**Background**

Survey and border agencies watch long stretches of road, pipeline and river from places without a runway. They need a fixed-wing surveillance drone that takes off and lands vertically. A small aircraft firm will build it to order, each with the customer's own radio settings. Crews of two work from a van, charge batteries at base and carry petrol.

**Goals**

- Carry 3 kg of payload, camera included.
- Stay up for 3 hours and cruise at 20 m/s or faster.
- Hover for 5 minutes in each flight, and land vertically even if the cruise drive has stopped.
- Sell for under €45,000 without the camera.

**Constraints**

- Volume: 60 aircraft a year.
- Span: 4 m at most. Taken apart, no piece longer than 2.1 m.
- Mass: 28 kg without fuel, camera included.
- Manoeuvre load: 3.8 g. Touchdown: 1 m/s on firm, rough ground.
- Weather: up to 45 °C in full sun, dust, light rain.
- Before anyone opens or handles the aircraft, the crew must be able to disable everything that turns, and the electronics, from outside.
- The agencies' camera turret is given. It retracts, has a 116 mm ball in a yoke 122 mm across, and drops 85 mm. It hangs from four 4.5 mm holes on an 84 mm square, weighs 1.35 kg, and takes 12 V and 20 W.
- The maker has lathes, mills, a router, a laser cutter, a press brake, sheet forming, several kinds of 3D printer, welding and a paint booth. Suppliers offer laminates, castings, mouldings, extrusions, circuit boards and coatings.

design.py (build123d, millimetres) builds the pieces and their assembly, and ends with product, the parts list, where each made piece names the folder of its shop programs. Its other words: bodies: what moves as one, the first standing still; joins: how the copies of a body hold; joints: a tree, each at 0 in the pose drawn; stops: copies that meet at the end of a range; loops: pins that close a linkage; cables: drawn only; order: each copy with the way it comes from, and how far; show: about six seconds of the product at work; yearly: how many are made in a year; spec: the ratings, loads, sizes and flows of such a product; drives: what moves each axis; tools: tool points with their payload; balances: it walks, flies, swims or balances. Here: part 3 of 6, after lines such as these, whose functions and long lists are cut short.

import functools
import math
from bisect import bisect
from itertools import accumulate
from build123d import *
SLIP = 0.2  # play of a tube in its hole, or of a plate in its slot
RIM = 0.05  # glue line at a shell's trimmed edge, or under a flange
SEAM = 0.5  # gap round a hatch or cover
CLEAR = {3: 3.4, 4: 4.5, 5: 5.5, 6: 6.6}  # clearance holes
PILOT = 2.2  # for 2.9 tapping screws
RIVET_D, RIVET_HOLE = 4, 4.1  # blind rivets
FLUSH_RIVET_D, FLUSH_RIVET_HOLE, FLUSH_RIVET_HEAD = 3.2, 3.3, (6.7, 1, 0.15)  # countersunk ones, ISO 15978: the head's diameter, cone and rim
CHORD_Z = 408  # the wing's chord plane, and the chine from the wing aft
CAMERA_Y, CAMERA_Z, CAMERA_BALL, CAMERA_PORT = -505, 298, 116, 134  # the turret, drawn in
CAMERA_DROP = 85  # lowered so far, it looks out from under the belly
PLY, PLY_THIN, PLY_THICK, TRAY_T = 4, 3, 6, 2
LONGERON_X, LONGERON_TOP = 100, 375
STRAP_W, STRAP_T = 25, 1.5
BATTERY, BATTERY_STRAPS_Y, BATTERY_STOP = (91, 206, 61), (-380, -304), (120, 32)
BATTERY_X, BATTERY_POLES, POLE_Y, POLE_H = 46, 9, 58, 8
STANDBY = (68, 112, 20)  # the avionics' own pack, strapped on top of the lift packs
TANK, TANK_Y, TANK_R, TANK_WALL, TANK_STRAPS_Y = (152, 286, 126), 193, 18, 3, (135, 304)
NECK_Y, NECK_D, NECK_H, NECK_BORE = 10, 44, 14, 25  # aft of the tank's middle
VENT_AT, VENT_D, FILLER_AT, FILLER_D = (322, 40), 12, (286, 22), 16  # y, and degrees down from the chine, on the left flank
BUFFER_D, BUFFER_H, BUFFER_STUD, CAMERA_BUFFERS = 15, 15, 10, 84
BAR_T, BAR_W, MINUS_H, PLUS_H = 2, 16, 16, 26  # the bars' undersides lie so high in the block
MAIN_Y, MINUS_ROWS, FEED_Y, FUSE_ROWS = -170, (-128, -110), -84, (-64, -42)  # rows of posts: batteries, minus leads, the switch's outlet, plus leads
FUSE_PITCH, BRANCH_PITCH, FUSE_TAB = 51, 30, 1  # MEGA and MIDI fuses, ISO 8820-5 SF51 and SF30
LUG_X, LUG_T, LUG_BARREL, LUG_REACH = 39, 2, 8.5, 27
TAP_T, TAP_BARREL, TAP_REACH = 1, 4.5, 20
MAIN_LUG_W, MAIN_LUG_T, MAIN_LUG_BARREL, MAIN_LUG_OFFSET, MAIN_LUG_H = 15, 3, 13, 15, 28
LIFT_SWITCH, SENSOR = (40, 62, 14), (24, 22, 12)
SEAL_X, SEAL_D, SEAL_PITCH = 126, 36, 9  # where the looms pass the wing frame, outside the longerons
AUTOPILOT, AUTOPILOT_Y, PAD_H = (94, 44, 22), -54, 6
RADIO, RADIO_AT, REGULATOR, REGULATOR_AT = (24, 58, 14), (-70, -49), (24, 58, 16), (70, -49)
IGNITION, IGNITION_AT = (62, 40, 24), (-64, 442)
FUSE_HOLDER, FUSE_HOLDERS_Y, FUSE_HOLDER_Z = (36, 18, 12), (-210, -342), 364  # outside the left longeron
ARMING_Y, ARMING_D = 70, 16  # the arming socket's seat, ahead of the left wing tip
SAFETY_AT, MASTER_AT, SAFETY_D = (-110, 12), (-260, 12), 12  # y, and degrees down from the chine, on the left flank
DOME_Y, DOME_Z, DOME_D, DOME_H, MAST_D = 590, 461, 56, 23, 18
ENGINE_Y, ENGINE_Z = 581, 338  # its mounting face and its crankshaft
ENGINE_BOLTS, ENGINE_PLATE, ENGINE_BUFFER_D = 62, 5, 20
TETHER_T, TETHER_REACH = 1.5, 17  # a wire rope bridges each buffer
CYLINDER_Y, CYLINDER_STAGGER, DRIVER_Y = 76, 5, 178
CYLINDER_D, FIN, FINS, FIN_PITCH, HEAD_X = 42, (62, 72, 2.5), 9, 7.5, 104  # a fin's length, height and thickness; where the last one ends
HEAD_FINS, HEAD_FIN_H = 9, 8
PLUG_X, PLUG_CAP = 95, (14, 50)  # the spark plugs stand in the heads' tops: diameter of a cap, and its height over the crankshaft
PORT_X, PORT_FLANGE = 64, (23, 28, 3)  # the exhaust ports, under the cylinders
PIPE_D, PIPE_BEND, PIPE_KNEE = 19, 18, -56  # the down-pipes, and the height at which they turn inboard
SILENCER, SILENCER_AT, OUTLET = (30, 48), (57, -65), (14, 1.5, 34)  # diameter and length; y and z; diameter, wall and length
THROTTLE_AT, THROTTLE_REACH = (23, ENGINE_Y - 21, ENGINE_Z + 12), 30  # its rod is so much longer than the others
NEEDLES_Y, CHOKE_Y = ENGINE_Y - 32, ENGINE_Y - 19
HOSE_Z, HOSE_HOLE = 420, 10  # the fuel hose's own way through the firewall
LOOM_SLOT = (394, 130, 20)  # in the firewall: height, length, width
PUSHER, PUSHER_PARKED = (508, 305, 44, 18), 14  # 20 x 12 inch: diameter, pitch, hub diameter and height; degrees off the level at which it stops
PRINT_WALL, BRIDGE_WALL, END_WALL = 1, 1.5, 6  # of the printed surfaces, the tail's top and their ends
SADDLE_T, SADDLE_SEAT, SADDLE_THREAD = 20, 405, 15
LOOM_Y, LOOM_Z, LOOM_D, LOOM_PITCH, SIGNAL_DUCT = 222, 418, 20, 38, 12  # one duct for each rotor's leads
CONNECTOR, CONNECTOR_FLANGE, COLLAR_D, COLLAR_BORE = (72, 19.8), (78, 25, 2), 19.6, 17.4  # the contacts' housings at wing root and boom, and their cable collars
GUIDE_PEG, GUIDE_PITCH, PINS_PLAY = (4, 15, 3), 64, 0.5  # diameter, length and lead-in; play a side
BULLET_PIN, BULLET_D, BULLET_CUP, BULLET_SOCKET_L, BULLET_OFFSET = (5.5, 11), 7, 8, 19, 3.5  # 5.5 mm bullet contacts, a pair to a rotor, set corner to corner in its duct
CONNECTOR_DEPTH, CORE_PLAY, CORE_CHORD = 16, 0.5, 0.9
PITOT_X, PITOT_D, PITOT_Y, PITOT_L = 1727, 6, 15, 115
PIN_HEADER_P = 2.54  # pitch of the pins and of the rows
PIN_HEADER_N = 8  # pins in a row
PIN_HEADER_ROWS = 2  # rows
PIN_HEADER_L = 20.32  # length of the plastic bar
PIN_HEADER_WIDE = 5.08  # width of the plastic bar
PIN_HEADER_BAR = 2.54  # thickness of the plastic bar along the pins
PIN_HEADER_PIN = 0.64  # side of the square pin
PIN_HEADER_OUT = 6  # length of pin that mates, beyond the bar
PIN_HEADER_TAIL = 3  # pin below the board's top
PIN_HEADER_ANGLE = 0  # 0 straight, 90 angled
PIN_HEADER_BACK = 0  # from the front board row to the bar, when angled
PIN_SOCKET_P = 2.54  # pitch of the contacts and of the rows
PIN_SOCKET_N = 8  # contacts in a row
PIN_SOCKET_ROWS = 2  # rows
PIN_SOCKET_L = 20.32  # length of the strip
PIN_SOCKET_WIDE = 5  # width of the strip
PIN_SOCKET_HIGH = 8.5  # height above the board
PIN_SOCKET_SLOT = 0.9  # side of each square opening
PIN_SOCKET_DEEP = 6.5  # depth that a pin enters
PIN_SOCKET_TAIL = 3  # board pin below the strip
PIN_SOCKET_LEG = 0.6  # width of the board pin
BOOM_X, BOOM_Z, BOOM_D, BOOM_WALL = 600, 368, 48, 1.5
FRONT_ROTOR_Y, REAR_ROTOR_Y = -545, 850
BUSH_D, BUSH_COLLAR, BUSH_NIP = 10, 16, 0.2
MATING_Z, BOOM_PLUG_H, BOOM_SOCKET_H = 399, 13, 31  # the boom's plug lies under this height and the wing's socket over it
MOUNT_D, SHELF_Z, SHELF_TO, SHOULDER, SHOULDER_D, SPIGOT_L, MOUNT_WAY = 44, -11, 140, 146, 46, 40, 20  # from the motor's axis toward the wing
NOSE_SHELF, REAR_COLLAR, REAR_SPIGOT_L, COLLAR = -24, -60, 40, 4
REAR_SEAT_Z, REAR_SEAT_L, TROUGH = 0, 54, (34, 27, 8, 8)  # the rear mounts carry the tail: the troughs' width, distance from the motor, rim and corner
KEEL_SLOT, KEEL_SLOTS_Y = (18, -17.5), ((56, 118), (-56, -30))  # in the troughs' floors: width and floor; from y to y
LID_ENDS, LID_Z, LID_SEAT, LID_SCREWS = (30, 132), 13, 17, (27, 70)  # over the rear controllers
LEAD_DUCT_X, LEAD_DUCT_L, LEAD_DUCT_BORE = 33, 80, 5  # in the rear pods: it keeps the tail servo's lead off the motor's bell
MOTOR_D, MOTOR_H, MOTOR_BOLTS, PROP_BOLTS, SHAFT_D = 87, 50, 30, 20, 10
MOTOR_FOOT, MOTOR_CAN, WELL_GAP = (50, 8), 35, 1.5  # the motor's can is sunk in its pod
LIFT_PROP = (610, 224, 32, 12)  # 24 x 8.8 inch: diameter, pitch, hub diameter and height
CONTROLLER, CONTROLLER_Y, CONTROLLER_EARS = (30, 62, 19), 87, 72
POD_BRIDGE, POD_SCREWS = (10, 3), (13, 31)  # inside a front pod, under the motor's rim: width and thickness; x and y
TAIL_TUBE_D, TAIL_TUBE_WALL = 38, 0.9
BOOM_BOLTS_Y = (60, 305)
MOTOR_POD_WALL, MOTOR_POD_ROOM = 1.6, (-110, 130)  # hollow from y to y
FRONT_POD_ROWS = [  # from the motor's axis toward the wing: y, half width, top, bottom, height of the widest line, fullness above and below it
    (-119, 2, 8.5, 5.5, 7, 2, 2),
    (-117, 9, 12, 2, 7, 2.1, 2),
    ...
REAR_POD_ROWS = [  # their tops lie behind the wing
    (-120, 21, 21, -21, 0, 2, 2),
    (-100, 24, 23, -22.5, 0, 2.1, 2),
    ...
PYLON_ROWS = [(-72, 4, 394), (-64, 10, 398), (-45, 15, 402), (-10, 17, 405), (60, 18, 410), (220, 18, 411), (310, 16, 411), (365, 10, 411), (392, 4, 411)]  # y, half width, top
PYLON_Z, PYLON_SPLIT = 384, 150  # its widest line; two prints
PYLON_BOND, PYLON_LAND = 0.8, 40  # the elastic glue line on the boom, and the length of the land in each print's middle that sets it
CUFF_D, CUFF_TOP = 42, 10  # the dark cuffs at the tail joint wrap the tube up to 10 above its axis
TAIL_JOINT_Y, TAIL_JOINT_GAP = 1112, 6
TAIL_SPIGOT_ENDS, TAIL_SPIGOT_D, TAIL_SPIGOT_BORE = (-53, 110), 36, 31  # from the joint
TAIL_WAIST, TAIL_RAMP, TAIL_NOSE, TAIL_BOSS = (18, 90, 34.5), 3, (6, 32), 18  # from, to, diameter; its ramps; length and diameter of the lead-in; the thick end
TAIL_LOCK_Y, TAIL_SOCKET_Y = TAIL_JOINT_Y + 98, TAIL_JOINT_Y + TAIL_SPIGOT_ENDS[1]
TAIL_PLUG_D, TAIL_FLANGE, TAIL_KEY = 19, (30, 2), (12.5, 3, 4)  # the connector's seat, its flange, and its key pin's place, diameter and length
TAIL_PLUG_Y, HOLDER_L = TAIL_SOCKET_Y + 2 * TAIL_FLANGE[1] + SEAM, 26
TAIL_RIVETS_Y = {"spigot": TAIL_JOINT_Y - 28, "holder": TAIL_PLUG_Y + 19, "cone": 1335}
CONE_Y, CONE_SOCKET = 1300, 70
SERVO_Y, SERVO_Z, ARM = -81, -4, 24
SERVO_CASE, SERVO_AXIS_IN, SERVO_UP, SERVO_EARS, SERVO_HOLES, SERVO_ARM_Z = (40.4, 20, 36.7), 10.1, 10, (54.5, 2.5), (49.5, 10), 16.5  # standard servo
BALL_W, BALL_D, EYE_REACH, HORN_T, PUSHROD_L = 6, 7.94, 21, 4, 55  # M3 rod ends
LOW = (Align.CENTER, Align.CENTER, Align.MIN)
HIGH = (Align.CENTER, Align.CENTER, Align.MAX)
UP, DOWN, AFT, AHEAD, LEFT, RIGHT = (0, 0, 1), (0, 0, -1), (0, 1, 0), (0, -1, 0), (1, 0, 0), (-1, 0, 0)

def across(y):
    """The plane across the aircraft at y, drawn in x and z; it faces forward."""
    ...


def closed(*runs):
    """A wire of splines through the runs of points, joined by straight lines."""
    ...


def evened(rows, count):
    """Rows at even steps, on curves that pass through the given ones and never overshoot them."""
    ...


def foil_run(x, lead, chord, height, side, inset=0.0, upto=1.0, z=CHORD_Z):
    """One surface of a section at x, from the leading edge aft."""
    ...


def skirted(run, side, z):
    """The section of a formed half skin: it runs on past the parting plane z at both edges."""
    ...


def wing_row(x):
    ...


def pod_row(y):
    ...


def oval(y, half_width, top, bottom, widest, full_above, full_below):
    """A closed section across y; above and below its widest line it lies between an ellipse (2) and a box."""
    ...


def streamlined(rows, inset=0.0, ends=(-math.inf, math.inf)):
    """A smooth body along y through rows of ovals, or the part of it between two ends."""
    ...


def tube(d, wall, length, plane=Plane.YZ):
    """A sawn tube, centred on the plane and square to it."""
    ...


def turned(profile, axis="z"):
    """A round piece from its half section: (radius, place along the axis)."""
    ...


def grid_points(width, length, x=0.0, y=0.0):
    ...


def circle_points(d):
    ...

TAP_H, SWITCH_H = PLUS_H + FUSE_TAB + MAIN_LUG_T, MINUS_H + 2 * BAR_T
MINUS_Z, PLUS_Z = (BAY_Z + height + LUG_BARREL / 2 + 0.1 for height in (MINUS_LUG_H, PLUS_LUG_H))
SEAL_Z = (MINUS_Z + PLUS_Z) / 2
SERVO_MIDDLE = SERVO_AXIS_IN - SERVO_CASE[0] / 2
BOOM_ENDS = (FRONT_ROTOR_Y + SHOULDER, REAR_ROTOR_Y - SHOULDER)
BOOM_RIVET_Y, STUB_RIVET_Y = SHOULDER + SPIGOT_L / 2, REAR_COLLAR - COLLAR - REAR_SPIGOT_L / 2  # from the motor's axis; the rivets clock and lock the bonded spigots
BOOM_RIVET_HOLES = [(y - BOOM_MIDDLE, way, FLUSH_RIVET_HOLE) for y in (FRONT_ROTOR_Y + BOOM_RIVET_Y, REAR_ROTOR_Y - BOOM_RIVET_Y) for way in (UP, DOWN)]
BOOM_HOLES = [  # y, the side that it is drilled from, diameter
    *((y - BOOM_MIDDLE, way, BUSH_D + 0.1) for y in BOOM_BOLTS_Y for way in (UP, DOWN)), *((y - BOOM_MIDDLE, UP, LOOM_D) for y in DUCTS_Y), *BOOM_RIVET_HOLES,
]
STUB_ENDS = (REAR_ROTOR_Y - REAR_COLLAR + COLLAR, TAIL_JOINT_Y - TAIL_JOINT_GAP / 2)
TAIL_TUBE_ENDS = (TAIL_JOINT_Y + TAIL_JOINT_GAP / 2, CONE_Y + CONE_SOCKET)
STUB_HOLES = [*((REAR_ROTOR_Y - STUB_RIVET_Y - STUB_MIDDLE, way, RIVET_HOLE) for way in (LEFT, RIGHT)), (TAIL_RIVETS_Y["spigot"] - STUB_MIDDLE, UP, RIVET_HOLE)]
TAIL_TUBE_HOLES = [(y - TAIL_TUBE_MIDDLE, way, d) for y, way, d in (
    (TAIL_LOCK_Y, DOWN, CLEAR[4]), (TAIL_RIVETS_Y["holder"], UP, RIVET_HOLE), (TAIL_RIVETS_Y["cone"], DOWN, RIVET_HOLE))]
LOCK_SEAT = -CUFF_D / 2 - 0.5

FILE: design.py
def wall_holes(holes):
    """Drills, each from the boom's axis out through one wall."""
    return [Solid.make_cylinder(d / 2, BOOM_D, Plane((0, y, 0), z_dir=way)) for y, way, d in holes]


def drilled_tube(d, wall, ends, holes):
    with BuildPart() as piece:
        add(tube(d, wall, ends[1] - ends[0], Plane.XZ))
        add(wall_holes(holes), mode=Mode.SUBTRACT)
    return piece.part


def make_boom_tube():
    head, cone, rim = FLUSH_RIVET_HEAD
    with BuildPart() as boom:
        add(drilled_tube(BOOM_D, BOOM_WALL, BOOM_ENDS, BOOM_HOLES))
        with Locations(*[Plane((0, y, 0), x_dir=AFT, z_dir=way).offset(BOOM_D / 2) for y, way, _ in BOOM_RIVET_HOLES]):
            add(turned([(0, 1), (head / 2, 1), (head / 2, -rim), (0, -rim - cone * head / (head - FLUSH_RIVET_HOLE))]), mode=Mode.SUBTRACT)
    return boom.part


BUSH_L, BUSH_COLLAR_L = BOOM_D - BUSH_NIP, SADDLE_SEAT - BOOM_Z - BOOM_D / 2


def make_boom_bush():
    """The rotors' lift passes from the tube through its collar into the saddle; its shank keeps the bolt from crushing the tube."""
    bore, shank, collar = CLEAR[5] / 2, BUSH_D / 2, BUSH_COLLAR / 2
    return turned([(bore, BUSH_L), (shank - 0.5, BUSH_L), (shank, BUSH_L - 0.5), (shank, 0), (collar, 0), (collar, -BUSH_COLLAR_L), (bore, -BUSH_COLLAR_L)])


SPIGOT_BOND = 0.15  # glue line in a tube's bore
SPIGOT_R = BOOM_D / 2 - BOOM_WALL - SPIGOT_BOND
REAR_SPIGOT_R = TAIL_TUBE_D / 2 - TAIL_TUBE_WALL - SPIGOT_BOND
SPIGOT_WALL, LEAD_IN = 2.5, 0.8
CONTROLLER_POINTS = [(0, CONTROLLER_Y + way * CONTROLLER_EARS / 2) for way in (-1, 1)]
POD_POINTS = [(way * POD_SCREWS[0], POD_SCREWS[1]) for way in (1, -1)]
MOUNT_TAPS = (POD_POINTS + CONTROLLER_POINTS, CONTROLLER_POINTS)  # front, rear
REAR_POCKETS = [  # level by level: from y to y, width and floor
    (((REAR_COLLAR, SHELF_TO),), TROUGH[0], REAR_SEAT_Z), (((TROUGH[1], SHELF_TO), (REAR_COLLAR, -TROUGH[1])), TROUGH[0], SHELF_Z), (KEEL_SLOTS_Y, *KEEL_SLOT),
]
MOTOR_SEATS, MOTOR_SCREW_SEATS = (SHELF_Z, REAR_SEAT_Z), (SHELF_Z - 4, REAR_SEAT_Z - 14)  # front, rear
MOTOR_COUNTERBORE, MOTOR_RELIEF, WAY_POINT = 8, (14, 3), (1.4, 5)
BOOM_GRIP, TAIL_GRIP = (wall + SPIGOT_BOND + SPIGOT_WALL for wall in (BOOM_WALL, TAIL_TUBE_WALL))
CONE_PAD = TAIL_TUBE_D / 2 - TAIL_TUBE_WALL + TAIL_GRIP


def mount_holes(rear):
    return [(BOOM_RIVET_Y, way, FLUSH_RIVET_HOLE) for way in (UP, DOWN)] + [(STUB_RIVET_Y, way, RIVET_HOLE) for way in (LEFT, RIGHT) if rear]


def motor_mount(rear):
    """A spigot for the boom, and a seat for the motor and its controller.

    The rear one carries the tail, so it keeps half the bar under the motor and is a channel ahead of it and behind: nowhere is it less stiff than the tail's tube.
    """
    end, far = SHOULDER + SPIGOT_L, REAR_COLLAR - COLLAR - REAR_SPIGOT_L
    profile = [(0, SHOULDER + 1), (SPIGOT_R - SPIGOT_WALL, SHOULDER + 1), (SPIGOT_R - SPIGOT_WALL, end), (SPIGOT_R - LEAD_IN, end), (SPIGOT_R, end - LEAD_IN), (SPIGOT_R, SHOULDER),
               (SHOULDER_D / 2, SHOULDER), (SHOULDER_D / 2, SHELF_TO + COLLAR), (MOUNT_D / 2, SHELF_TO + COLLAR)]
    if rear:
        profile += [(MOUNT_D / 2, REAR_COLLAR - COLLAR), (REAR_SPIGOT_R, REAR_COLLAR - COLLAR), (REAR_SPIGOT_R, far + LEAD_IN), (REAR_SPIGOT_R - LEAD_IN, far),
                    (REAR_SPIGOT_R - SPIGOT_WALL, far), (REAR_SPIGOT_R - SPIGOT_WALL, REAR_COLLAR - COLLAR - 1), (0, REAR_COLLAR - COLLAR - 1)]
    else:
        profile += [(MOUNT_D / 2, NOSE_SHELF), (0, NOSE_SHELF)]
    with BuildPart() as mount:
        add(turned(profile, "y"))
        rim, corner = TROUGH[2:]
        with Locations((0, SHELF_TO, rim if rear else SHELF_Z)):
            Box(BOOM_D, SHELF_TO - REAR_COLLAR, BOOM_D, align=(Align.CENTER, Align.MAX, Align.MIN), mode=Mode.SUBTRACT)
        if rear:
            with Locations((0, 0, REAR_SEAT_Z)):
                Box(BOOM_D, REAR_SEAT_L, BOOM_D, align=LOW, mode=Mode.SUBTRACT)
            for spans, width, floor in REAR_POCKETS:
                with BuildSketch(Plane.XY.offset(floor)):
                    for front, back in spans:
                        with Locations((0, front)):
                            RectangleRounded(width, back - front, corner, align=(Align.CENTER, Align.MIN))
                extrude(amount=BOOM_D, mode=Mode.SUBTRACT)
        for mouth, wall, way in [(end, SHELF_TO, -1), (far, REAR_COLLAR, 1)][:1 + rear]:  # cable ways
            add(turned([(0, mouth), (MOUNT_WAY / 2, mouth), (MOUNT_WAY / 2, wall + way * WAY_POINT[0]), (0, wall + way * WAY_POINT[1])], "y"), mode=Mode.SUBTRACT)
        add(wall_holes(mount_holes(rear)), mode=Mode.SUBTRACT)
        with Locations((0, 0, MOTOR_SEATS[rear])):
            Hole(MOTOR_RELIEF[0] / 2, MOTOR_RELIEF[1])  # under the shaft's end
        with Locations(*[(x, y, MOTOR_SCREW_SEATS[rear]) for x, y in circle_points(MOTOR_BOLTS)]):
            Cylinder(CLEAR[4] / 2, 20, align=LOW, mode=Mode.SUBTRACT)
            Cylinder(MOTOR_COUNTERBORE / 2, 10, align=HIGH, mode=Mode.SUBTRACT)
        with Locations(*[(x, y, SHELF_Z) for x, y in MOUNT_TAPS[rear]]):
            Cylinder(1.5, 12, align=HIGH, mode=Mode.SUBTRACT)  # M3
    return mount.part


def make_front_motor_mount():
    return motor_mount(False)


def make_rear_motor_mount():
    return motor_mount(True)


LID_POINTS = [(way * LID_SCREWS[0], LID_SCREWS[1]) for way in (1, -1)]


@functools.cache
def motor_pod(rear):
    """The boom's swelling: it slides over the mount, up to the tube's end, and the motor is sunk in its well.
    The front one is screwed to the shelf inside that well, and the rear one is bonded."""
    rows = REAR_POD_ROWS if rear else FRONT_POD_ROWS
    seat, recess, step = MOUNT_D / 2 + SPIGOT_BOND, (SHOULDER_D + SLIP) / 2, SHELF_TO + COLLAR - SLIP
    with BuildPart() as pod:
        add(streamlined(rows))
        add(streamlined(rows, MOTOR_POD_WALL, MOTOR_POD_ROOM), mode=Mode.SUBTRACT)
        add(turned([(0, CONTROLLER_Y), (seat, CONTROLLER_Y), (seat, step), (recess, step), (recess, SHOULDER + 1), (0, SHOULDER + 1)], "y"), mode=Mode.SUBTRACT)
        with BuildPart():
            if rear:
                with Locations(*LID_POINTS):
                    Cylinder(4.2, 2 * BOOM_D)
            else:
                with BuildSketch(Plane.XY.offset(SHELF_Z)):
                    with Locations((0, POD_SCREWS[1])):
                        Rectangle(3 * BOOM_D, POD_BRIDGE[0])
                    with Locations(*POD_POINTS):
                        Circle(CLEAR[3] / 2, mode=Mode.SUBTRACT)
                extrude(amount=POD_BRIDGE[1])
            add(streamlined(rows, MOTOR_POD_WALL / 2, MOTOR_POD_ROOM), mode=Mode.INTERSECT)
        if rear:
            with Locations(Plane.ZX.offset(rows[0][0])):
                Cylinder((TAIL_TUBE_D + SLIP) / 2, 40, align=LOW, mode=Mode.SUBTRACT)
        Cylinder(MOTOR_D / 2 + WELL_GAP, BOOM_D, align=LOW, mode=Mode.SUBTRACT)
        with Locations(*[(x, y, SHELF_Z) for x, y in circle_points(MOTOR_BOLTS)]):
            Cylinder(MOTOR_COUNTERBORE / 2 + 0.5, 20, align=HIGH, mode=Mode.SUBTRACT)  # the motor's screws; they drain the pod too
    return pod.part


def make_front_motor_pod():
    return motor_pod(False)


def lid_room(inset):
    with BuildPart() as room:
        with Locations((0, sum(LID_ENDS) / 2, LID_Z)):
            Box(3 * BOOM_D, LID_ENDS[1] - LID_ENDS[0] - 2 * inset, BOOM_D, align=LOW)
    return room.part


def make_rear_motor_pod():
    with BuildPart() as pod:
        add(motor_pod(True))
        with BuildPart():  # the lead's duct, on a web
            with BuildSketch(Plane.XZ):
                with Locations((LEAD_DUCT_X, 0)):
                    Circle(LEAD_DUCT_BORE / 2 + PRINT_WALL)
                    Rectangle(MOTOR_POD_WALL, BOOM_D / 2, align=(Align.CENTER, Align.MAX))
                    Circle(LEAD_DUCT_BORE / 2, mode=Mode.SUBTRACT)
            extrude(amount=LEAD_DUCT_L / 2, both=True)
            add(streamlined(REAR_POD_ROWS, MOTOR_POD_WALL / 2, MOTOR_POD_ROOM), mode=Mode.INTERSECT)
        add(lid_room(0), mode=Mode.SUBTRACT)
        with Locations(*[(x, y, LID_Z) for x, y in LID_POINTS]):
            Hole(PILOT / 2, 9)
    return pod.part


def make_controller_lid():
    """The rear pod is captive between boom and cuff, so its controller comes out through the roof."""
    with BuildPart() as lid:
        add(motor_pod(True))
        add(lid_room(SEAM), mode=Mode.INTERSECT)
        with Locations(*[(x, y, LID_SEAT) for x, y in LID_POINTS]):
            Cylinder(CLEAR[3] / 2, 10, mode=Mode.SUBTRACT)
            Cylinder(3.1, 15, align=LOW, mode=Mode.SUBTRACT)
    return lid.part


@functools.cache
def pylon():
    """Fairs the boom into the wing's underside; drawn in the aircraft's y and z."""
    wing = skirted(foil_run(-30, *wing_row(BOOM_X)[1:3], wing_row(BOOM_X)[4], -1, -1.0), -1, CHORD_Z)
    with BuildPart() as fairing:
        add(Solid.make_loft([oval(y, half, top, 2 * PYLON_Z - top, PYLON_Z, 3.5, 3.5) for y, half, top in evened(PYLON_ROWS, 22)]))
        split(bisect_by=Plane.XY.offset(PYLON_Z + 2), keep=Keep.TOP)
        with Locations((0, 0, BOOM_Z)):
            Cylinder((BOOM_D + SLIP) / 2, 1000, rotation=(90, 0, 0), mode=Mode.SUBTRACT)
        with BuildPart(mode=Mode.SUBTRACT):  # room for the glue, as the nylon grows more with heat than the tube
            with Locations((0, 0, BOOM_Z)):
                Cylinder(BOOM_D / 2 + PYLON_BOND, 1000, rotation=(90, 0, 0))
            with Locations(*[(0, (PYLON_ROWS[end][0] + PYLON_SPLIT) / 2, BOOM_Z) for end in (0, -1)]):
                Box(2 * BOOM_D, PYLON_LAND, 2 * BOOM_D, mode=Mode.SUBTRACT)
        add(Solid.extrude(Face(wing), (60, 0, 0)), mode=Mode.SUBTRACT)
        with BuildSketch(Plane.XY.offset(PYLON_Z)):
            with Locations(*[(0, y) for y in BOOM_BOLTS_Y]):
                Circle(BUSH_COLLAR / 2 + SLIP)
            with Locations((0, LOOM_Y)):
                RectangleRounded(CONNECTOR[1] + 2 * SLIP, CONNECTOR[0] + 2 * SLIP, 3)
        extrude(amount=40, mode=Mode.SUBTRACT)
    return fairing.part


def pylon_half(keep):
    with BuildPart() as half:
        add(pylon())
        split(bisect_by=across(PYLON_SPLIT), keep=keep)
    return half.part


def make_front_pylon():
    return pylon_half(Keep.TOP)


def make_rear_pylon():
    return pylon_half(Keep.BOTTOM)


def make_boom_stub():
    return drilled_tube(TAIL_TUBE_D, TAIL_TUBE_WALL, STUB_ENDS, STUB_HOLES)


def key_hole(y):
    """For the key pin of a tail connector whose flange lies at y."""
    place, d, length = TAIL_KEY
    return Solid.make_cylinder(CLEAR[d] / 2, 2 * (length + 1), Plane((0, y - length - 1, place), z_dir=AFT))

def make_tail_spigot():
    """Drawn from the joint. Its collar stops the stub and the tail's tube; the tube is led on by the tapered nose, and bears on two short lands.
    Its thick end takes the lock screw and the connector's socket."""
    (start, end), collar, land, bore, seat = TAIL_SPIGOT_ENDS, TAIL_JOINT_GAP / 2, TAIL_SPIGOT_D / 2, TAIL_SPIGOT_BORE / 2, TAIL_PLUG_D / 2
    waist_from, waist_to, waist = TAIL_WAIST
    with BuildPart() as spigot:
        add(turned([(bore, start), (REAR_SPIGOT_R - LEAD_IN, start), (REAR_SPIGOT_R, start + LEAD_IN), (REAR_SPIGOT_R, -collar), (TAIL_TUBE_D / 2, -collar), (TAIL_TUBE_D / 2, collar),
                    (land, collar), (land, waist_from), (waist / 2, waist_from + TAIL_RAMP), (waist / 2, waist_to - TAIL_RAMP), (land, waist_to), (land, end - TAIL_NOSE[0]), (TAIL_NOSE[1] / 2, end),
                    (seat, end), (seat, end - TAIL_BOSS), (bore, end - TAIL_BOSS)], "y"))
        add(wall_holes([(TAIL_RIVETS_Y["spigot"] - TAIL_JOINT_Y, UP, RIVET_HOLE), (TAIL_LOCK_Y - TAIL_JOINT_Y, DOWN, 4)]), mode=Mode.SUBTRACT)  # the second is M4
        add(key_hole(end), mode=Mode.SUBTRACT)
    return spigot.part


def make_plug_holder():
    """Centres the plug in the tail's tube; one rivet sets its depth and its angle."""
    bore, rim, seat = (TAIL_PLUG_D + SLIP / 2) / 2, REAR_SPIGOT_R, 8
    with BuildPart() as holder:
        add(turned([(bore, 0), (rim, 0), (rim, HOLDER_L - LEAD_IN), (rim - LEAD_IN, HOLDER_L), (rim - SPIGOT_WALL, HOLDER_L), (rim - SPIGOT_WALL, seat), (bore, seat)], "y"))
        add([*wall_holes([(TAIL_RIVETS_Y["holder"] - TAIL_PLUG_Y, UP, RIVET_HOLE)]), key_hole(0)], mode=Mode.SUBTRACT)
    return holder.part


def make_tail_tube():
    return drilled_tube(TAIL_TUBE_D, TAIL_TUBE_WALL, TAIL_TUBE_ENDS, TAIL_TUBE_HOLES)


def cuff(start, end):
    """Guards the thin tube beside the joint; drawn from the joint."""
    with BuildPart() as piece:
        with BuildSketch(across(start - TAIL_JOINT_Y)):
            Circle(CUFF_D / 2)
            Circle((TAIL_TUBE_D + SLIP) / 2, mode=Mode.SUBTRACT)
            with Locations((0, CUFF_TOP)):
                Rectangle(CUFF_D, CUFF_D, align=(Align.CENTER, Align.MIN), mode=Mode.SUBTRACT)
        extrude(amount=start - end)
    return piece.part


def make_boom_cuff():
    return cuff(REAR_ROTOR_Y - REAR_POD_ROWS[0][0] + SEAM, STUB_ENDS[1])


def make_tail_cuff():
    with BuildPart() as piece:
        add(cuff(TAIL_TUBE_ENDS[0], CONE_Y - SEAM))
        with Locations((0, TAIL_LOCK_Y - TAIL_JOINT_Y, LOCK_SEAT)):
            Cylinder(5, 2, align=LOW)
            Cylinder(CLEAR[4] / 2, 6, align=LOW, mode=Mode.SUBTRACT)
    return piece.part


# ---------------------------------------------------------------- housings for the contacts at wing root and boom
# They mate on z = 0, the plug from below, and x points aft. The contacts are bonded in with the two halves mated, so that they line up.

DUCT_POINTS = [(way * LOOM_PITCH / 2, 0) for way in (-1, 1)]
BULLET_POINTS = [(x + pole * BULLET_OFFSET, pole * BULLET_OFFSET) for x, _ in DUCT_POINTS for pole in (-1, 1)]  # front rotor plus and minus, then the rear one's


def contact_block(plug, depth):
    """Seats for four bullet contacts and a pin header; two pegs on the plug lead it in before they touch."""
    (peg_d, peg_l, lead_in), way = GUIDE_PEG, -1 if plug else 1
    with BuildPart() as block:
        with BuildSketch():
            RectangleRounded(*CONNECTOR, 3)
        extrude(amount=way * depth)
        with BuildSketch():
            Rectangle(PIN_HEADER_L + SLIP, PIN_HEADER_WIDE + SLIP)
            with Locations(*BULLET_POINTS):
                Circle((BULLET_D + SLIP) / 2)
        extrude(amount=way * BULLET_SOCKET_L, mode=Mode.SUBTRACT)
        with GridLocations(GUIDE_PITCH, 0, 2, 1):
            if plug:
                add(turned([(0, 0), (peg_d / 2, 0), (peg_d / 2, peg_l - lead_in), (peg_d / 4, peg_l), (0, peg_l)]))
            else:
                Cylinder(peg_d / 2 + PINS_PLAY, peg_l + 1, align=LOW, mode=Mode.SUBTRACT)
    return block.part


def root_housing(plug):
    """Its flange is bonded behind the root rib, or behind the pod's root plate."""
    way = -1 if plug else 1
    with BuildPart() as housing:
        add(contact_block(plug, BULLET_CUP if plug else CONNECTOR_DEPTH))
        with BuildSketch(Plane.XY.offset(way * PLY)):
            RectangleRounded(*CONNECTOR_FLANGE[:2], 4)
            RectangleRounded(*CONNECTOR, 3, mode=Mode.SUBTRACT)
        extrude(amount=way * CONNECTOR_FLANGE[2])
    return housing.part


def make_root_plug():
    return root_housing(True)


def make_root_socket():
    return root_housing(False)


def make_boom_plug():
    """Seats on the boom, with its two cable collars in the tube's holes, and mates as the boom is lifted to the wing."""
    depth = MATING_Z - BOOM_Z - BOOM_D / 2
    with BuildPart() as plug:
        add(contact_block(True, depth))
        with BuildSketch(Plane.XY.offset(-depth)):
            with Locations(*DUCT_POINTS):
                Circle(COLLAR_D / 2)
                Circle(COLLAR_BORE / 2, mode=Mode.SUBTRACT)
        extrude(amount=depth - BOOM_PLUG_H)
        with Locations(*[(way * PIN_HEADER_L / 2, way * BULLET_OFFSET, -PIN_HEADER_BAR) for way in (1, -1)]):
            Box(14, 5, BOOM_PLUG_H, align=HIGH, mode=Mode.SUBTRACT)  # the signal leads' way into each collar
    return plug.part


def make_boom_socket():
    """Its cable collars stand in the holes of both boom ribs; the leads to the aileron and the wing tip run on through the rear one."""
    with BuildPart() as socket:
        ducts = [(x, y, LOOM_Z - MATING_Z) for x, y in DUCT_POINTS]
        with Locations(*ducts):
            Cylinder(COLLAR_D / 2, SADDLE_T + 2 * PLY_THIN, rotation=(90, 0, 0))
        Box(*CONNECTOR, BOOM_SOCKET_H, align=LOW, mode=Mode.SUBTRACT)
        add(contact_block(False, BOOM_SOCKET_H))
        with Locations(*ducts):
            Cylinder(COLLAR_BORE / 2, SADDLE_T + 2 * PLY_THIN, rotation=(90, 0, 0), mode=Mode.SUBTRACT)
        with Locations((0, 0, PIN_SOCKET_HIGH)):
            Box(LOOM_PITCH, 16, 18, align=LOW, mode=Mode.SUBTRACT)  # room for the signal leads
    return socket.part


# ---------------------------------------------------------------- bought units, by their outsides

def boxed(size, corner=3):
    """A case that stands on z = 0."""
    with BuildPart() as case:
        with BuildSketch():
            RectangleRounded(*size[:2], corner)
        extrude(amount=size[2])
        chamfer(case.edges().group_by(Axis.Z)[-1], corner / 3)
    return case.part


def make_motor_base():
    r, height, bore = MOTOR_FOOT[0] / 2, MOTOR_FOOT[1], SHAFT_D / 2 + 0.05
    with BuildPart() as base:
        add(turned([(bore, 0), (r - 1, 0), (r, 1), (r, height), (13, height), (13, 28), (bore, 28)]))
        with Locations(*circle_points(MOTOR_BOLTS)):
            Cylinder(2, 7, align=LOW, mode=Mode.SUBTRACT)
    return base.part


def make_motor_stator():
    with BuildPart() as stator:
        with BuildSketch(Plane.XY.offset(10)):
            Circle(MOTOR_D / 2 - 4.5)
            Circle(13, mode=Mode.SUBTRACT)
            with PolarLocations(MOTOR_D / 2 - 8, 24):
                Rectangle(16, 2, mode=Mode.SUBTRACT)
        extrude(amount=18)
    return stator.part


def make_motor_bell():
    r, shaft = MOTOR_D / 2, SHAFT_D / 2
    with BuildPart() as bell:
        add(turned([(0, 1), (shaft, 1), (shaft, 28.2), (12, 28.2), (14, 29.5), (r - 4, 29.5), (r - 4, 9.5), (r, 9.5), (r, 30), (r - 3, 32.5), (14, MOTOR_CAN),
                    (14, MOTOR_H), (shaft, MOTOR_H), (shaft, MOTOR_H + 8), (0, MOTOR_H + 8)]))
        with Locations((0, 0, 29)):
            with PolarLocations(29, 6):
                Cylinder(8.5, 10, align=LOW, mode=Mode.SUBTRACT)  # cooling air
        with Locations(*[(x, y, MOTOR_H) for x, y in circle_points(PROP_BOLTS)]):
            Hole(1.5, 8)
    return bell.part


BLADE = [(0.04, 0.07, 0.45), (0.12, 0.095, 0.3), (0.27, 0.17, 0.12), (0.5, 0.165, 0.09), (0.75, 0.12, 0.08), (0.94, 0.07, 0.08), (1, 0.025, 0.12)]  # radius and chord as shares of the blade, thickness


def propeller(size, hand, coning=0.0):
    """Two blades along x on a hub that stands on z = 0; hand 1 turns anticlockwise seen from above and pulls up."""
    diameter, pitch, hub_d, hub_h = size
    sections = []
    for share, chord, thickness in evened(BLADE, 12):
        r, half = share * diameter / 2, chord * diameter / 4
        twist = math.atan(pitch / (2 * math.pi * r)) * min(1, (share / 0.27) ** 1.5) * hand
        plane = Plane((r, 0, hub_h / 2 + r * math.tan(math.radians(coning))), x_dir=(0, math.cos(twist), math.sin(twist)), z_dir=(1, 0, 0))
        rim = [plane.from_local_coords((half * math.cos(a), half * thickness * math.sin(a))) for a in (k * math.pi / 8 for k in range(17))]
        sections.append(closed(rim[:9], rim[8:]))
    blade = Solid.make_loft(sections)
    with BuildPart() as prop:
        Cylinder(hub_d / 2, hub_h, align=LOW)
        add([blade, blade.rotate(Axis.Z, 180)])
        Cylinder(SHAFT_D / 2 + 0.05, 3 * hub_h, mode=Mode.SUBTRACT)
    return prop.part


def lift_propeller(hand):
    with BuildPart() as prop:
        add(propeller(LIFT_PROP, hand, 2))
        with Locations(*circle_points(PROP_BOLTS)):
            Cylinder(1.6, 40, mode=Mode.SUBTRACT)
    return prop.part


def make_clockwise_propeller():
    return lift_propeller(-1)


def make_anticlockwise_propeller():
    return lift_propeller(1)


def make_pusher_propeller():
    return propeller(PUSHER, -1)


CAP_T = 2


def make_propeller_cap():
    with BuildPart() as cap:
        with BuildSketch():
            Circle(LIFT_PROP[2] / 2 - 1)
            with Locations(*circle_points(PROP_BOLTS)):
                Circle(CLEAR[3] / 2, mode=Mode.SUBTRACT)
        extrude(amount=CAP_T)
    return cap.part


def make_speed_controller():
    with BuildPart() as controller:
        add(boxed(CONTROLLER))
        with BuildSketch():
            SlotCenterToCenter(CONTROLLER_EARS, 10, rotation=90)
            with Locations((0, CONTROLLER_EARS / 2), (0, -CONTROLLER_EARS / 2)):
                Circle(CLEAR[3] / 2, mode=Mode.SUBTRACT)
        extrude(amount=2)
    return controller.part


def make_engine():
    """Ahead of its mounting face: the carburettor; aft of it: the crankcase and two finned cylinders with their plug caps."""
    with BuildPart() as engine:
        with BuildSketch(Plane.XZ):
            RectangleRounded(ENGINE_BOLTS + 18, ENGINE_BOLTS + 18, 9)
            with Locations(*grid_points(ENGINE_BOLTS, ENGINE_BOLTS)):
                Circle(CLEAR[5] / 2, mode=Mode.SUBTRACT)
        extrude(amount=-ENGINE_PLATE)
        add(turned([(0, 1), (27, 1), (27, 36), (31, 40), (31, 112), (20, 130), (17, 165), (8.55, 165), (8.55, 120), (0, 120)], "y"))
        for way in (1, -1):
            with Locations(Plane((0, CYLINDER_Y + way * CYLINDER_STAGGER, 0), x_dir=(0, 1, 0), z_dir=(way, 0, 0))):
                Cylinder(CYLINDER_D / 2, HEAD_X - FIN[2], align=LOW)
                with Locations(*[(0, 0, HEAD_X - FIN[2] - FIN_PITCH * k) for k in range(FINS)]):
                    add(boxed(FIN, 3))
                with Locations((0, 0, HEAD_X)), GridLocations(0, FIN_PITCH, 1, HEAD_FINS):
                    add(boxed((FIN[0] - 4, FIN[2], HEAD_FIN_H), 1))
            with Locations((way * PLUG_X, CYLINDER_Y + way * CYLINDER_STAGGER, 0)):
                Cylinder(PLUG_CAP[0] / 2, PLUG_CAP[1], align=LOW)
            with Locations((way * PORT_X, CYLINDER_Y + way * CYLINDER_STAGGER, 0)):
                Box(*PORT_FLANGE[:2], FIN[1] / 2, align=HIGH)
        shaft = Vector(THROTTLE_AT) - Vector(THROTTLE_AT[0], ENGINE_Y, ENGINE_Z)
        with Locations((0, 0, shaft.Z)):
            Box(30, 36, 32, align=(Align.CENTER, Align.MAX, Align.CENTER))
            add(turned([(0, -30), (12, -30), (12, -42), (15, -48), (12, -48), (9, -40), (0, -40)], "y"))
        with Locations((0, -12, shaft.Z)):
            Cylinder(2.5, 24, align=LOW)  # fuel nipple
        with Locations(*[Plane((0, NEEDLES_Y - ENGINE_Y, shaft.Z + way * 5), z_dir=LEFT) for way in (1, -1)]):
            Cylinder(2, 24, align=LOW)  # mixture needles
        knob = round(pod_row(CHOKE_Y)[2]) + 3 - ENGINE_Z
        with Locations((0, CHOKE_Y - ENGINE_Y, 0)):  # the choke's shaft and knob, drawn open and in one with the engine
            add(turned([(0, knob), (7, knob), (7, knob + 8), (2, knob + 10), (2, 0), (0, 0)]))
        with Locations(Plane(shaft, z_dir=(1, 0, 0))):
            Cylinder(2.55, 20, align=LOW, mode=Mode.SUBTRACT)
    return engine.part


def make_exhaust():
    """A down-pipe from each cylinder, bent inboard into the silencer under the crankcase."""
    (can_d, can_l), (outlet_d, outlet_wall, outlet_l), can = SILENCER, OUTLET, Vector(0, *SILENCER_AT)
    with BuildPart() as exhaust:
        with Locations(can):
            Cylinder(can_d / 2, can_l, rotation=(0, 90, 0))
        fillet(exhaust.edges().filter_by(GeomType.CIRCLE), 3)
        for way in (1, -1):
            port = Vector(way * PORT_X, CYLINDER_Y + way * CYLINDER_STAGGER, -FIN[1] / 2)
            with BuildLine() as path:
                FilletPolyline(port, (port.X, port.Y, PIPE_KNEE), can + (way * (can_l / 2 - 6), 0, 0), radius=PIPE_BEND)
            with BuildSketch(Plane(port)):
                Circle(PIPE_D / 2)
            sweep(path=path.wire())
            with BuildSketch(Plane(port)):
                RectangleRounded(*PORT_FLANGE[:2], 8)
            extrude(amount=-PORT_FLANGE[2])
        with Locations(Plane(can, z_dir=(0, 1, -0.15))):
            Cylinder(outlet_d / 2, outlet_l, align=LOW)
            Cylinder(outlet_d / 2 - outlet_wall, outlet_l, align=LOW, mode=Mode.SUBTRACT)
    return exhaust.part


CRANK_END = DRIVER_Y + PUSHER[3] + 15


def make_crankshaft():
    return turned([(0, 120.2), (8.5, 120.2), (8.5, 165.2), (18, 165.2), (22, 171), (22, DRIVER_Y), (SHAFT_D / 2, DRIVER_Y), (SHAFT_D / 2, CRANK_END), (0, CRANK_END)], "y")


def make_throttle_lever():
    with BuildPart() as lever:
        with BuildSketch(Plane.YZ.offset(-BALL_W / 2)):
            with Locations((0, -ARM / 2)):
                SlotCenterToCenter(ARM, 9, rotation=90)
            with Locations((0, -ARM)):
                Circle(1.6, mode=Mode.SUBTRACT)
        extrude(amount=-HORN_T)
        with BuildSketch(Plane.YZ.offset(-BALL_W / 2)):
            Circle(2.5)
        extrude(amount=BALL_W / 2 - THROTTLE_AT[0] + 0.2)
    return lever.part


def make_servo_case():
    """The ears' underside is z = 0 and the output's axis is z."""
    with BuildPart() as case:
        with Locations((SERVO_MIDDLE, 0, SERVO_UP - SERVO_CASE[2])):
            add(boxed(SERVO_CASE, 1))
        with BuildSketch():
            with Locations((SERVO_MIDDLE, 0)):
                RectangleRounded(SERVO_EARS[0], SERVO_CASE[1], 1.6)
            with Locations(*grid_points(*SERVO_HOLES, SERVO_MIDDLE)):
                Circle(1.6, mode=Mode.SUBTRACT)  # in its eyelet
        extrude(amount=SERVO_EARS[1])
        with Locations((0, 0, SERVO_UP)):
            Cylinder(6.5, 1.6, align=LOW)
            Cylinder(3, 10, mode=Mode.SUBTRACT)
    return case.part


def make_servo_arm():
    """The splined output with its aluminium arm, which points to -y."""
    with BuildPart() as arm:
        with BuildSketch(Plane.XY.offset(SERVO_ARM_Z)):
            Circle(5.5)
            with Locations((0, -ARM / 2)):
                SlotCenterToCenter(ARM, 7, rotation=90)
            with Locations((0, -ARM)):
                Circle(1.5, mode=Mode.SUBTRACT)
        extrude(amount=-3)
        with Locations((0, 0, SERVO_UP - 4.9)):
            Cylinder(2.95, SERVO_ARM_Z - SERVO_UP + 6, align=LOW)
    return arm.part


def make_rod_end():
    """The ball's centre is the origin, its bore lies along y and the shank points to -z."""
    with BuildPart() as eye:
        Cylinder(6, 4.5, rotation=(90, 0, 0))
        add(turned([(0, -5), (2, -5), (3.25, -10), (3.25, -EYE_REACH), (1.5, -EYE_REACH), (1.5, 10 - EYE_REACH), (0, 10 - EYE_REACH)]))
        Sphere(BALL_D / 2 + 0.03, mode=Mode.SUBTRACT)
    return eye.part


def make_rod_end_ball():
    with BuildPart() as ball:
        Sphere(BALL_D / 2)
        Box(BALL_D, BALL_W, BALL_D, mode=Mode.INTERSECT)
        Cylinder(1.52, BALL_W, rotation=(90, 0, 0), mode=Mode.SUBTRACT)
    return ball.part


GIMBAL_FLANGE, GIMBAL_FLANGE_T, YOKE_TOP, YOKE_R = LONGERON_TOP + PLY + BUFFER_H - CAMERA_Z, 3.5, 66, 61
COLUMN, COLUMN_Y, SLIDER_H, LIFT_CASE = (20, 8), 67, 20, (40, 22, 14)


def make_gimbal_base():
    """The flange, with the lift's motor above it and the lift's column below."""
    with BuildPart() as base:
        with BuildSketch(Plane.XY.offset(GIMBAL_FLANGE)):
            RectangleRounded(CAMERA_BUFFERS + 16, CAMERA_BUFFERS + 16, 8)
            with Locations((0, COLUMN_Y - 10)):
                RectangleRounded(LIFT_CASE[0], LIFT_CASE[1] + 12, 3)
            with Locations(*grid_points(CAMERA_BUFFERS, CAMERA_BUFFERS)):
                Circle(CLEAR[4] / 2, mode=Mode.SUBTRACT)
        extrude(amount=GIMBAL_FLANGE_T)
        with Locations((0, COLUMN_Y - 4, GIMBAL_FLANGE + GIMBAL_FLANGE_T)):
            add(boxed(LIFT_CASE))
        with Locations((0, COLUMN_Y, GIMBAL_FLANGE)):
            Box(*COLUMN, SLIDER_H + CAMERA_DROP, align=HIGH)
        with Locations((0, COLUMN_Y, GIMBAL_FLANGE - SLIDER_H - CAMERA_DROP)):
            Box(COLUMN[0] + 10, COLUMN[1], 3, align=HIGH)
    return base.part


def make_gimbal_carriage():
    """The pan motor, on the arm that runs down the column."""
    with BuildPart() as carriage:
        add(turned([(15.05, YOKE_TOP + 0.3), (29, YOKE_TOP + 0.3), (29, GIMBAL_FLANGE), (0, GIMBAL_FLANGE), (0, YOKE_TOP + 16), (15.05, YOKE_TOP + 16)]))
        with Locations((0, COLUMN_Y + COLUMN[1] / 2 + 3, GIMBAL_FLANGE)):
            Box(COLUMN[0] + 10, 54, SLIDER_H, align=(Align.CENTER, Align.MAX, Align.MAX))
        with Locations((0, COLUMN_Y, GIMBAL_FLANGE)):
            Box(COLUMN[0] + 0.1, COLUMN[1] + 0.1, SLIDER_H, align=HIGH, mode=Mode.SUBTRACT)
    return carriage.part


def make_gimbal_yoke():
    with BuildPart() as yoke:
        with BuildSketch(Plane.YZ):
            Circle(22)
            Polygon((-22, 0), (22, 0), (26, YOKE_TOP), (-26, YOKE_TOP), align=None)
            Circle(8.05, mode=Mode.SUBTRACT)
        extrude(amount=YOKE_R + 1, both=True)
        Cylinder(YOKE_R, 3 * YOKE_TOP, mode=Mode.INTERSECT)
        Box(96.6, 60, CAMERA_BALL + 4, mode=Mode.SUBTRACT)
        with Locations((0, 0, YOKE_TOP)):
            Cylinder(15, 15.8, align=LOW)
    return yoke.part


def make_camera_ball():
    """It looks straight down, with a daylight and a thermal lens."""
    with BuildPart() as ball:
        Sphere(CAMERA_BALL / 2)
        with Locations((0, 0, 9 - CAMERA_BALL / 2)):
            Box(96, CAMERA_BALL + 2, CAMERA_BALL, align=LOW, mode=Mode.INTERSECT)
            for x, r in ((-12, 15), (17, 10)):
                with Locations((x, 0, 0)):
                    Cylinder(r, 6, mode=Mode.SUBTRACT)
        Cylinder(8, 116, rotation=(0, 90, 0))
    return ball.part


def buffer(d, thread_d, depth):
    """A stud below z = 0 and a tapped hole on top."""
    r = thread_d / 2
    return turned([(0, -BUFFER_STUD), (r, -BUFFER_STUD), (r, 0), (d / 2, 0), (d / 2, BUFFER_H), (r, BUFFER_H), (r, BUFFER_H - depth), (0, BUFFER_H - depth)])


def make_camera_buffer():
    return buffer(BUFFER_D, 4, 4)


def make_engine_buffer():
    return buffer(ENGINE_BUFFER_D, 5, 6)


def make_edge_guard():
    """Lines the firewall's slot, where the leads pass."""
    length, width = LOOM_SLOT[1:]
    with BuildPart() as guard:
        for grow, start, thickness in ((4, -1.5, 1.5), (0, 0, PLY_THICK), (4, PLY_THICK, 1.5)):
            with BuildSketch(across(start)):
                SlotOverall(length + 2 * grow, width + 2 * grow)
                SlotOverall(length - 3, width - 3, mode=Mode.SUBTRACT)
            extrude(amount=-thickness)
    return guard.part


def grommet(d, panel, holes):
    """Fills a hole in a panel that lies from z = 0 up, and grips what passes through it."""
    r, lip = d / 2, d / 2 + min(2, d / 10)
    with BuildPart() as rubber:
        add(turned([(0, -1.5), (lip, -1.5), (lip, 0), (r, 0), (r, panel), (lip, panel), (lip, panel + 1.5), (0, panel + 1.5)]))
        for x, y, bore in holes:
            with Locations((x, y, 0)):
                Cylinder(bore / 2, 4 * panel, mode=Mode.SUBTRACT)
    return rubber.part


SEAL_WAYS = [*((x, z - SEAL_Z, 6) for z in (PLUS_Z, MINUS_Z) for x in (0, -SEAL_PITCH)), (SEAL_PITCH, 6, 5), (SEAL_PITCH, -2, 3.5), (SEAL_PITCH, -8, 2.5), (0, 13, 2.5)]  # outboard, up, diameter


def make_loom_seal():
    return grommet(SEAL_D, PLY, SEAL_WAYS)


def make_hose_grommet():
    return grommet(HOSE_HOLE, PLY_THICK, [(0, 0, 5)])


def make_tether_eye():
    """Swaged on each end of a wire rope. One lies under the buffer and the other under the engine's screw, so a torn buffer can't let the engine go."""
    with BuildPart() as eye:
        with BuildSketch():
            Circle(5.5)
            Rectangle(TETHER_REACH - 4, 2.4, align=(Align.MIN, Align.CENTER))
            Circle(2.65, mode=Mode.SUBTRACT)
        extrude(amount=TETHER_T / 2, both=True)
        with Locations(Plane((TETHER_REACH, 0, 0), z_dir=LEFT)):
            Cylinder(1.6, 6, align=HIGH)
    return eye.part


def make_battery():
    with BuildPart() as pack:
        add(boxed(BATTERY, 6))
        with Locations(*[(x, POLE_Y, BATTERY[2]) for x in (BATTERY_POLES, -BATTERY_POLES)]):
            Cylinder(7.5, POLE_H, align=LOW)  # touch-proof 10 mm sockets, coded plus and minus
    return pack.part


def make_standby_battery():
    return boxed(STANDBY)


def strap(load):
    """A loop of webbing round the outline of a load and the floor under it."""
    with BuildPart() as loop:
        with BuildSketch(Plane.XZ):
            add(load)
            offset(amount=STRAP_T)
            add(load, mode=Mode.SUBTRACT)
        extrude(amount=STRAP_W / 2, both=True)
    return loop.part


def make_battery_strap():
    side, top = BATTERY_X + BATTERY[0] / 2, BATTERY[2]
    half = [(side, -TRAY_T), (side, top - 2), (side - 2, top), (STANDBY[0] / 2 - 1, top + STANDBY[2])]
    with BuildSketch() as load:
        Polygon(*half, *[(-x, z) for x, z in half[::-1]], align=None)
    return strap(load.sketch)


def make_tank_strap():
    with BuildSketch() as load:
        with Locations((0, -PLY_THIN)):
            Rectangle(TANK[0], TANK[2] + PLY_THIN, align=(Align.CENTER, Align.MIN))
        fillet(load.vertices().group_by(Axis.Y)[-1], TANK_R)
    return strap(load.sketch)


NIPPLES, NIPPLE_Z, NIPPLE_L = {"feed": AFT, "vent": (0.6, 0.8, 0), "filler": LEFT}, 7, 26


def make_tank_bung():
    """Drawn as its screw has swollen it: tight in the neck, with a bead under the wall."""
    r = NECK_BORE / 2
    with BuildPart() as bung:
        add(turned([(0, -14), (r - 1, -14), (r + 1.5, -8), (r + 0.8, -5), (r + 0.8, 0.4), (18, 0.4), (18, 12), (16, 14), (7, 14), (7, 20), (0, 20)]))
        with Locations(*[Plane((0, 0, NIPPLE_Z), z_dir=way) for way in NIPPLES.values()]):
            Cylinder(2.5, NIPPLE_L, align=LOW)
    return bung.part


def make_vent_nipple():
    r = VENT_D / 2
    return turned([(1.5, -16), (2.5, -16), (2.5, -6), (r, -6), (r, RIM), (r + 3, RIM), (r + 3, 1.6), (1.5, 1.6)])


def make_filler_valve():
    r = FILLER_D / 2
    return turned([(0, -28), (2.5, -28), (2.5, -18), (r, -18), (r, RIM), (r + 3, RIM), (r + 3, 2), (4, 2), (4, -6), (0, -6)])


def make_fuse_holder():
    return boxed(FUSE_HOLDER)


def bolted_link(pitch, width, thickness, body, drop):
    """A case with a flat tab at each end along x; the tabs' underside is z = 0, and the case hangs so far below it."""
    with BuildPart() as link:
        with BuildSketch():
            RectangleRounded(pitch + width, width, 2)
            with Locations((pitch / 2, 0), (-pitch / 2, 0)):
                Circle(CLEAR[6] / 2, mode=Mode.SUBTRACT)
        extrude(amount=thickness)
        with Locations((0, 0, -drop)):
            add(boxed((body[1], body[0], body[2]), 1.5))
    return link.part


def make_fuse():
    return bolted_link(FUSE_PITCH, BAR_W, FUSE_TAB, (19, 29, 11), 5)


def make_branch_fuse():
    return bolted_link(BRANCH_PITCH, 12, FUSE_TAB, (16, 14, 8), 3.5)


def make_lift_switch():
    return bolted_link(FEED_Y - MAIN_Y, BAR_W, BAR_T, LIFT_SWITCH, PLUS_H - BAR_T - SWITCH_H)


def make_current_sensor():
    return bolted_link(MINUS_ROWS[0] - MAIN_Y, BAR_W, BAR_T, SENSOR, 5)


def lug(thickness, barrel, reach, bore):
    with BuildPart() as piece:
        with BuildSketch():
            Circle(6)
            Rectangle(16, barrel - 0.5, align=(Align.MIN, Align.CENTER))
            Circle(CLEAR[6] / 2, mode=Mode.SUBTRACT)
        extrude(amount=thickness)
        with Locations(Plane((reach, 0, barrel / 2 + 0.1), z_dir=LEFT)):
            Cylinder(barrel / 2, reach - 12, align=HIGH)
            Cylinder(bore / 2, reach - 17, align=HIGH, mode=Mode.SUBTRACT)
    return piece.part


def make_cable_lug():
    return lug(LUG_T, LUG_BARREL, LUG_REACH, 6.4)


def make_tap_lug():
    return lug(TAP_T, TAP_BARREL, TAP_REACH, 3.2)


def make_main_lug():
    """Its barrel stands upright."""
    with BuildPart() as piece:
        with BuildSketch():
            with Locations((0, -MAIN_LUG_OFFSET / 2)):
                SlotCenterToCenter(MAIN_LUG_OFFSET, MAIN_LUG_W, rotation=90)
            Circle(CLEAR[6] / 2, mode=Mode.SUBTRACT)
        extrude(amount=MAIN_LUG_T)
        with Locations((0, -MAIN_LUG_OFFSET, MAIN_LUG_H)):
            Cylinder(MAIN_LUG_BARREL / 2, MAIN_LUG_H, align=HIGH)
            Cylinder(5.6, 18, align=HIGH, mode=Mode.SUBTRACT)
    return piece.part


def make_autopilot():
    with BuildPart() as autopilot:
        add(boxed(AUTOPILOT))
        with Locations((0, 0, AUTOPILOT[2])):
            add(boxed((38, 38, 12)))  # the inertial unit
    return autopilot.part


def make_damper():
    with BuildPart() as pad:
        Cylinder(7, PAD_H, align=LOW)
    return pad.part


def make_radio():
    return boxed(RADIO)


def make_servo_regulator():
    return boxed(REGULATOR)


def make_ignition():
    return boxed(IGNITION)


def make_radio_antenna():
    return boxed((150, 16, 4), 2)


def make_satellite_antenna():
    with BuildPart() as dome:
        Cylinder(DOME_D / 2, DOME_H, align=LOW)
        fillet(dome.edges().sort_by(Axis.Z)[-1], DOME_H - 5)
    return dome.part


def make_pitot_probe():
    return turned([(1, 0), (2, 0), (PITOT_D / 2, 5), (PITOT_D / 2, PITOT_L), (0, PITOT_L), (0, 10), (1, 10)], "y")


def make_arming_socket():
    r = ARMING_D / 2
    return turned([(0, -26), (r, -26), (r, RIM), (r + 3, RIM), (r + 3, 2.6), (r - 3, 2.6), (r - 3, -12), (0, -12)])


def make_arming_plug():
    r = ARMING_D / 2 - 3
    return turned([(0, -12), (r, -12), (r, 2.6), (r + 2, 2.6), (r + 2, 9), (r, 11), (0, 11)])


def make_safety_switch():
    r = SAFETY_D / 2
    return turned([(0, -20), (r, -20), (r, RIM), (r + 2, RIM), (r + 2, 2), (r - 2, 2), (r - 2, 3.5), (0, 3.5)])


def make_power_pin():
    """Its solder cup lies under z = 0. The pin is slit, and springs in its socket; it is drawn plain"""
    r, (d, length) = BULLET_D / 2, BULLET_PIN
    return turned([(0, -2), (r - 0.8, -2), (r - 0.8, -BULLET_CUP), (r, -BULLET_CUP), (r, 0), (d / 2, 0), (d / 2, length - 1.5), (d / 2 - 1, length), (0, length)])


def make_power_socket():
    r, (d, length), end = BULLET_D / 2, BULLET_PIN, BULLET_SOCKET_L
    return turned([(0, length + 0.5), (d / 2, length + 0.5), (d / 2, 0), (r, 0), (r, end), (r - 0.8, end), (r - 0.8, end - 6), (0, end - 6)])


def pin_header_helper():
    # the pins; those of an angled header run up from the board, then out along +x
    ys = [(n - (PIN_HEADER_N - 1) / 2) * PIN_HEADER_P for n in range(PIN_HEADER_N)]
    edge = (PIN_HEADER_WIDE - (PIN_HEADER_ROWS - 1) * PIN_HEADER_P) / 2
    with BuildPart() as pins:
        for k in range(PIN_HEADER_ROWS):
            rise = PIN_HEADER_ANGLE / 90 * (edge + k * PIN_HEADER_P) + PIN_HEADER_PIN / 2
            with Locations(*[(-k * PIN_HEADER_P, y, -PIN_HEADER_TAIL) for y in ys]):
                Box(PIN_HEADER_PIN, PIN_HEADER_PIN, PIN_HEADER_TAIL + rise, align=(Align.CENTER, Align.CENTER, Align.MIN))
            start = -PIN_HEADER_ANGLE / 90 * k * PIN_HEADER_P - PIN_HEADER_PIN / 2
            with Locations(Location((0, 0, PIN_HEADER_ANGLE / 90 * edge), (0, PIN_HEADER_ANGLE, 0))):
                with Locations(*[(-k * PIN_HEADER_P, y, start) for y in ys]):
                    Box(PIN_HEADER_PIN, PIN_HEADER_PIN, PIN_HEADER_BACK + PIN_HEADER_BAR + PIN_HEADER_OUT - start, align=(Align.CENTER, Align.CENTER, Align.MIN))
    return pins.part


def make_pin_header_bar():
    edge = (PIN_HEADER_WIDE - (PIN_HEADER_ROWS - 1) * PIN_HEADER_P) / 2
    with BuildPart() as bar:
        with Locations(Location((0, 0, PIN_HEADER_ANGLE / 90 * edge), (0, PIN_HEADER_ANGLE, 0))):
            with Locations((edge - PIN_HEADER_WIDE / 2, 0, PIN_HEADER_BACK + PIN_HEADER_BAR / 2)):
                Box(PIN_HEADER_WIDE, PIN_HEADER_L, PIN_HEADER_BAR)
            notches = [(x, (n - PIN_HEADER_N / 2) * PIN_HEADER_P, PIN_HEADER_BACK + PIN_HEADER_BAR / 2) for n in range(1, PIN_HEADER_N) for x in (edge, edge - PIN_HEADER_WIDE)]
            with Locations(*[Location(at, (0, 0, 45)) for at in notches]):
                Box(PIN_HEADER_P / 4, PIN_HEADER_P / 4, PIN_HEADER_BAR + 1, mode=Mode.SUBTRACT)  # where the strip snaps
        add(pin_header_helper(), mode=Mode.SUBTRACT)
    return bar.part


def make_pin_header_pins():
    return pin_header_helper()


def make_pin_socket_strip():
    places = [(-k * PIN_SOCKET_P, (n - (PIN_SOCKET_N - 1) / 2) * PIN_SOCKET_P) for k in range(PIN_SOCKET_ROWS) for n in range(PIN_SOCKET_N)]
    with BuildPart() as strip:
        with Locations((-(PIN_SOCKET_ROWS - 1) * PIN_SOCKET_P / 2, 0, PIN_SOCKET_HIGH / 2)):
            Box(PIN_SOCKET_WIDE, PIN_SOCKET_L, PIN_SOCKET_HIGH)
        with BuildSketch(Plane.XY.offset(PIN_SOCKET_HIGH)):
            with Locations(*places):
                Rectangle(PIN_SOCKET_SLOT, PIN_SOCKET_SLOT)
        extrude(amount=-PIN_SOCKET_DEEP, mode=Mode.SUBTRACT)
        with BuildSketch(Plane.XY.offset(PIN_SOCKET_HIGH)):
            with Locations(*places):
                Rectangle(1.5 * PIN_SOCKET_SLOT, 1.5 * PIN_SOCKET_SLOT)
        extrude(amount=-0.3 * PIN_SOCKET_SLOT, taper=45, mode=Mode.SUBTRACT)  # leads the pin in
        add(make_pin_socket_contacts(), mode=Mode.SUBTRACT)
    return strip.part


def make_pin_socket_contacts():
    places = [(-k * PIN_SOCKET_P, (n - (PIN_SOCKET_N - 1) / 2) * PIN_SOCKET_P, 0) for k in range(PIN_SOCKET_ROWS) for n in range(PIN_SOCKET_N)]
    with BuildPart() as contacts:
        with Locations(*places):
            Box(0.25, PIN_SOCKET_LEG, PIN_SOCKET_TAIL, align=HIGH)
            Box(0.25, PIN_SOCKET_LEG, PIN_SOCKET_HIGH - PIN_SOCKET_DEEP, align=LOW)
            with Locations((0, 0, PIN_SOCKET_HIGH - PIN_SOCKET_DEEP)):  # the spring that grips a pin, drawn as a sleeve
                Box(PIN_SOCKET_SLOT, PIN_SOCKET_SLOT, PIN_HEADER_OUT, align=LOW)
            with Locations((0, 0, PIN_SOCKET_HIGH)):
                Box(PIN_HEADER_PIN, PIN_HEADER_PIN, PIN_SOCKET_DEEP - 0.25, align=HIGH, mode=Mode.SUBTRACT)
    return contacts.part


def tail_connector(plug):
    """The back of its flange is y = 0, where a key pin clocks it; the socket faces aft and the plug ahead."""
    r, (flange, thickness), (place, d, length), way = (TAIL_PLUG_D - SLIP / 2) / 2, TAIL_FLANGE, TAIL_KEY, -1 if plug else 1
    shell = [(6, 0), (6, 7), (4.5, 8.5)] if plug else [(7.5, 0), (6 + PINS_PLAY, -1), (6 + PINS_PLAY, -9)]
    mating = shell + ([(2.5, 8.5), (2.5, 12), (0, 12)] if plug else [(2.55, -9), (2.55, -13), (0, -13)])  # the floating contacts, drawn as one
    profile = [(0, -CONNECTOR_DEPTH), (r, -CONNECTOR_DEPTH), (r, 0), (flange / 2, 0), (flange / 2, thickness), *((a, thickness + b) for a, b in mating)]
    with BuildPart() as half:
        add(turned([(a, way * b) for a, b in profile], "y"))
        with Locations(Plane((0, 0, place), z_dir=(0, -way, 0))):
            Cylinder(d / 2, length, align=LOW)
    return half.part


def make_tail_plug():
    return tail_connector(True)


def make_tail_socket():
    return tail_connector(False)


# ---------------------------------------------------------------- fasteners

def hexagon(flats, height, bore, start=0.0):
    with BuildPart() as piece:
        with BuildSketch(Plane.XY.offset(start)):
            RegularPolygon(flats / 2, 6, major_radius=False)
            if bore:
                Circle(bore / 2, mode=Mode.SUBTRACT)
        extrude(amount=height)
    return piece.part
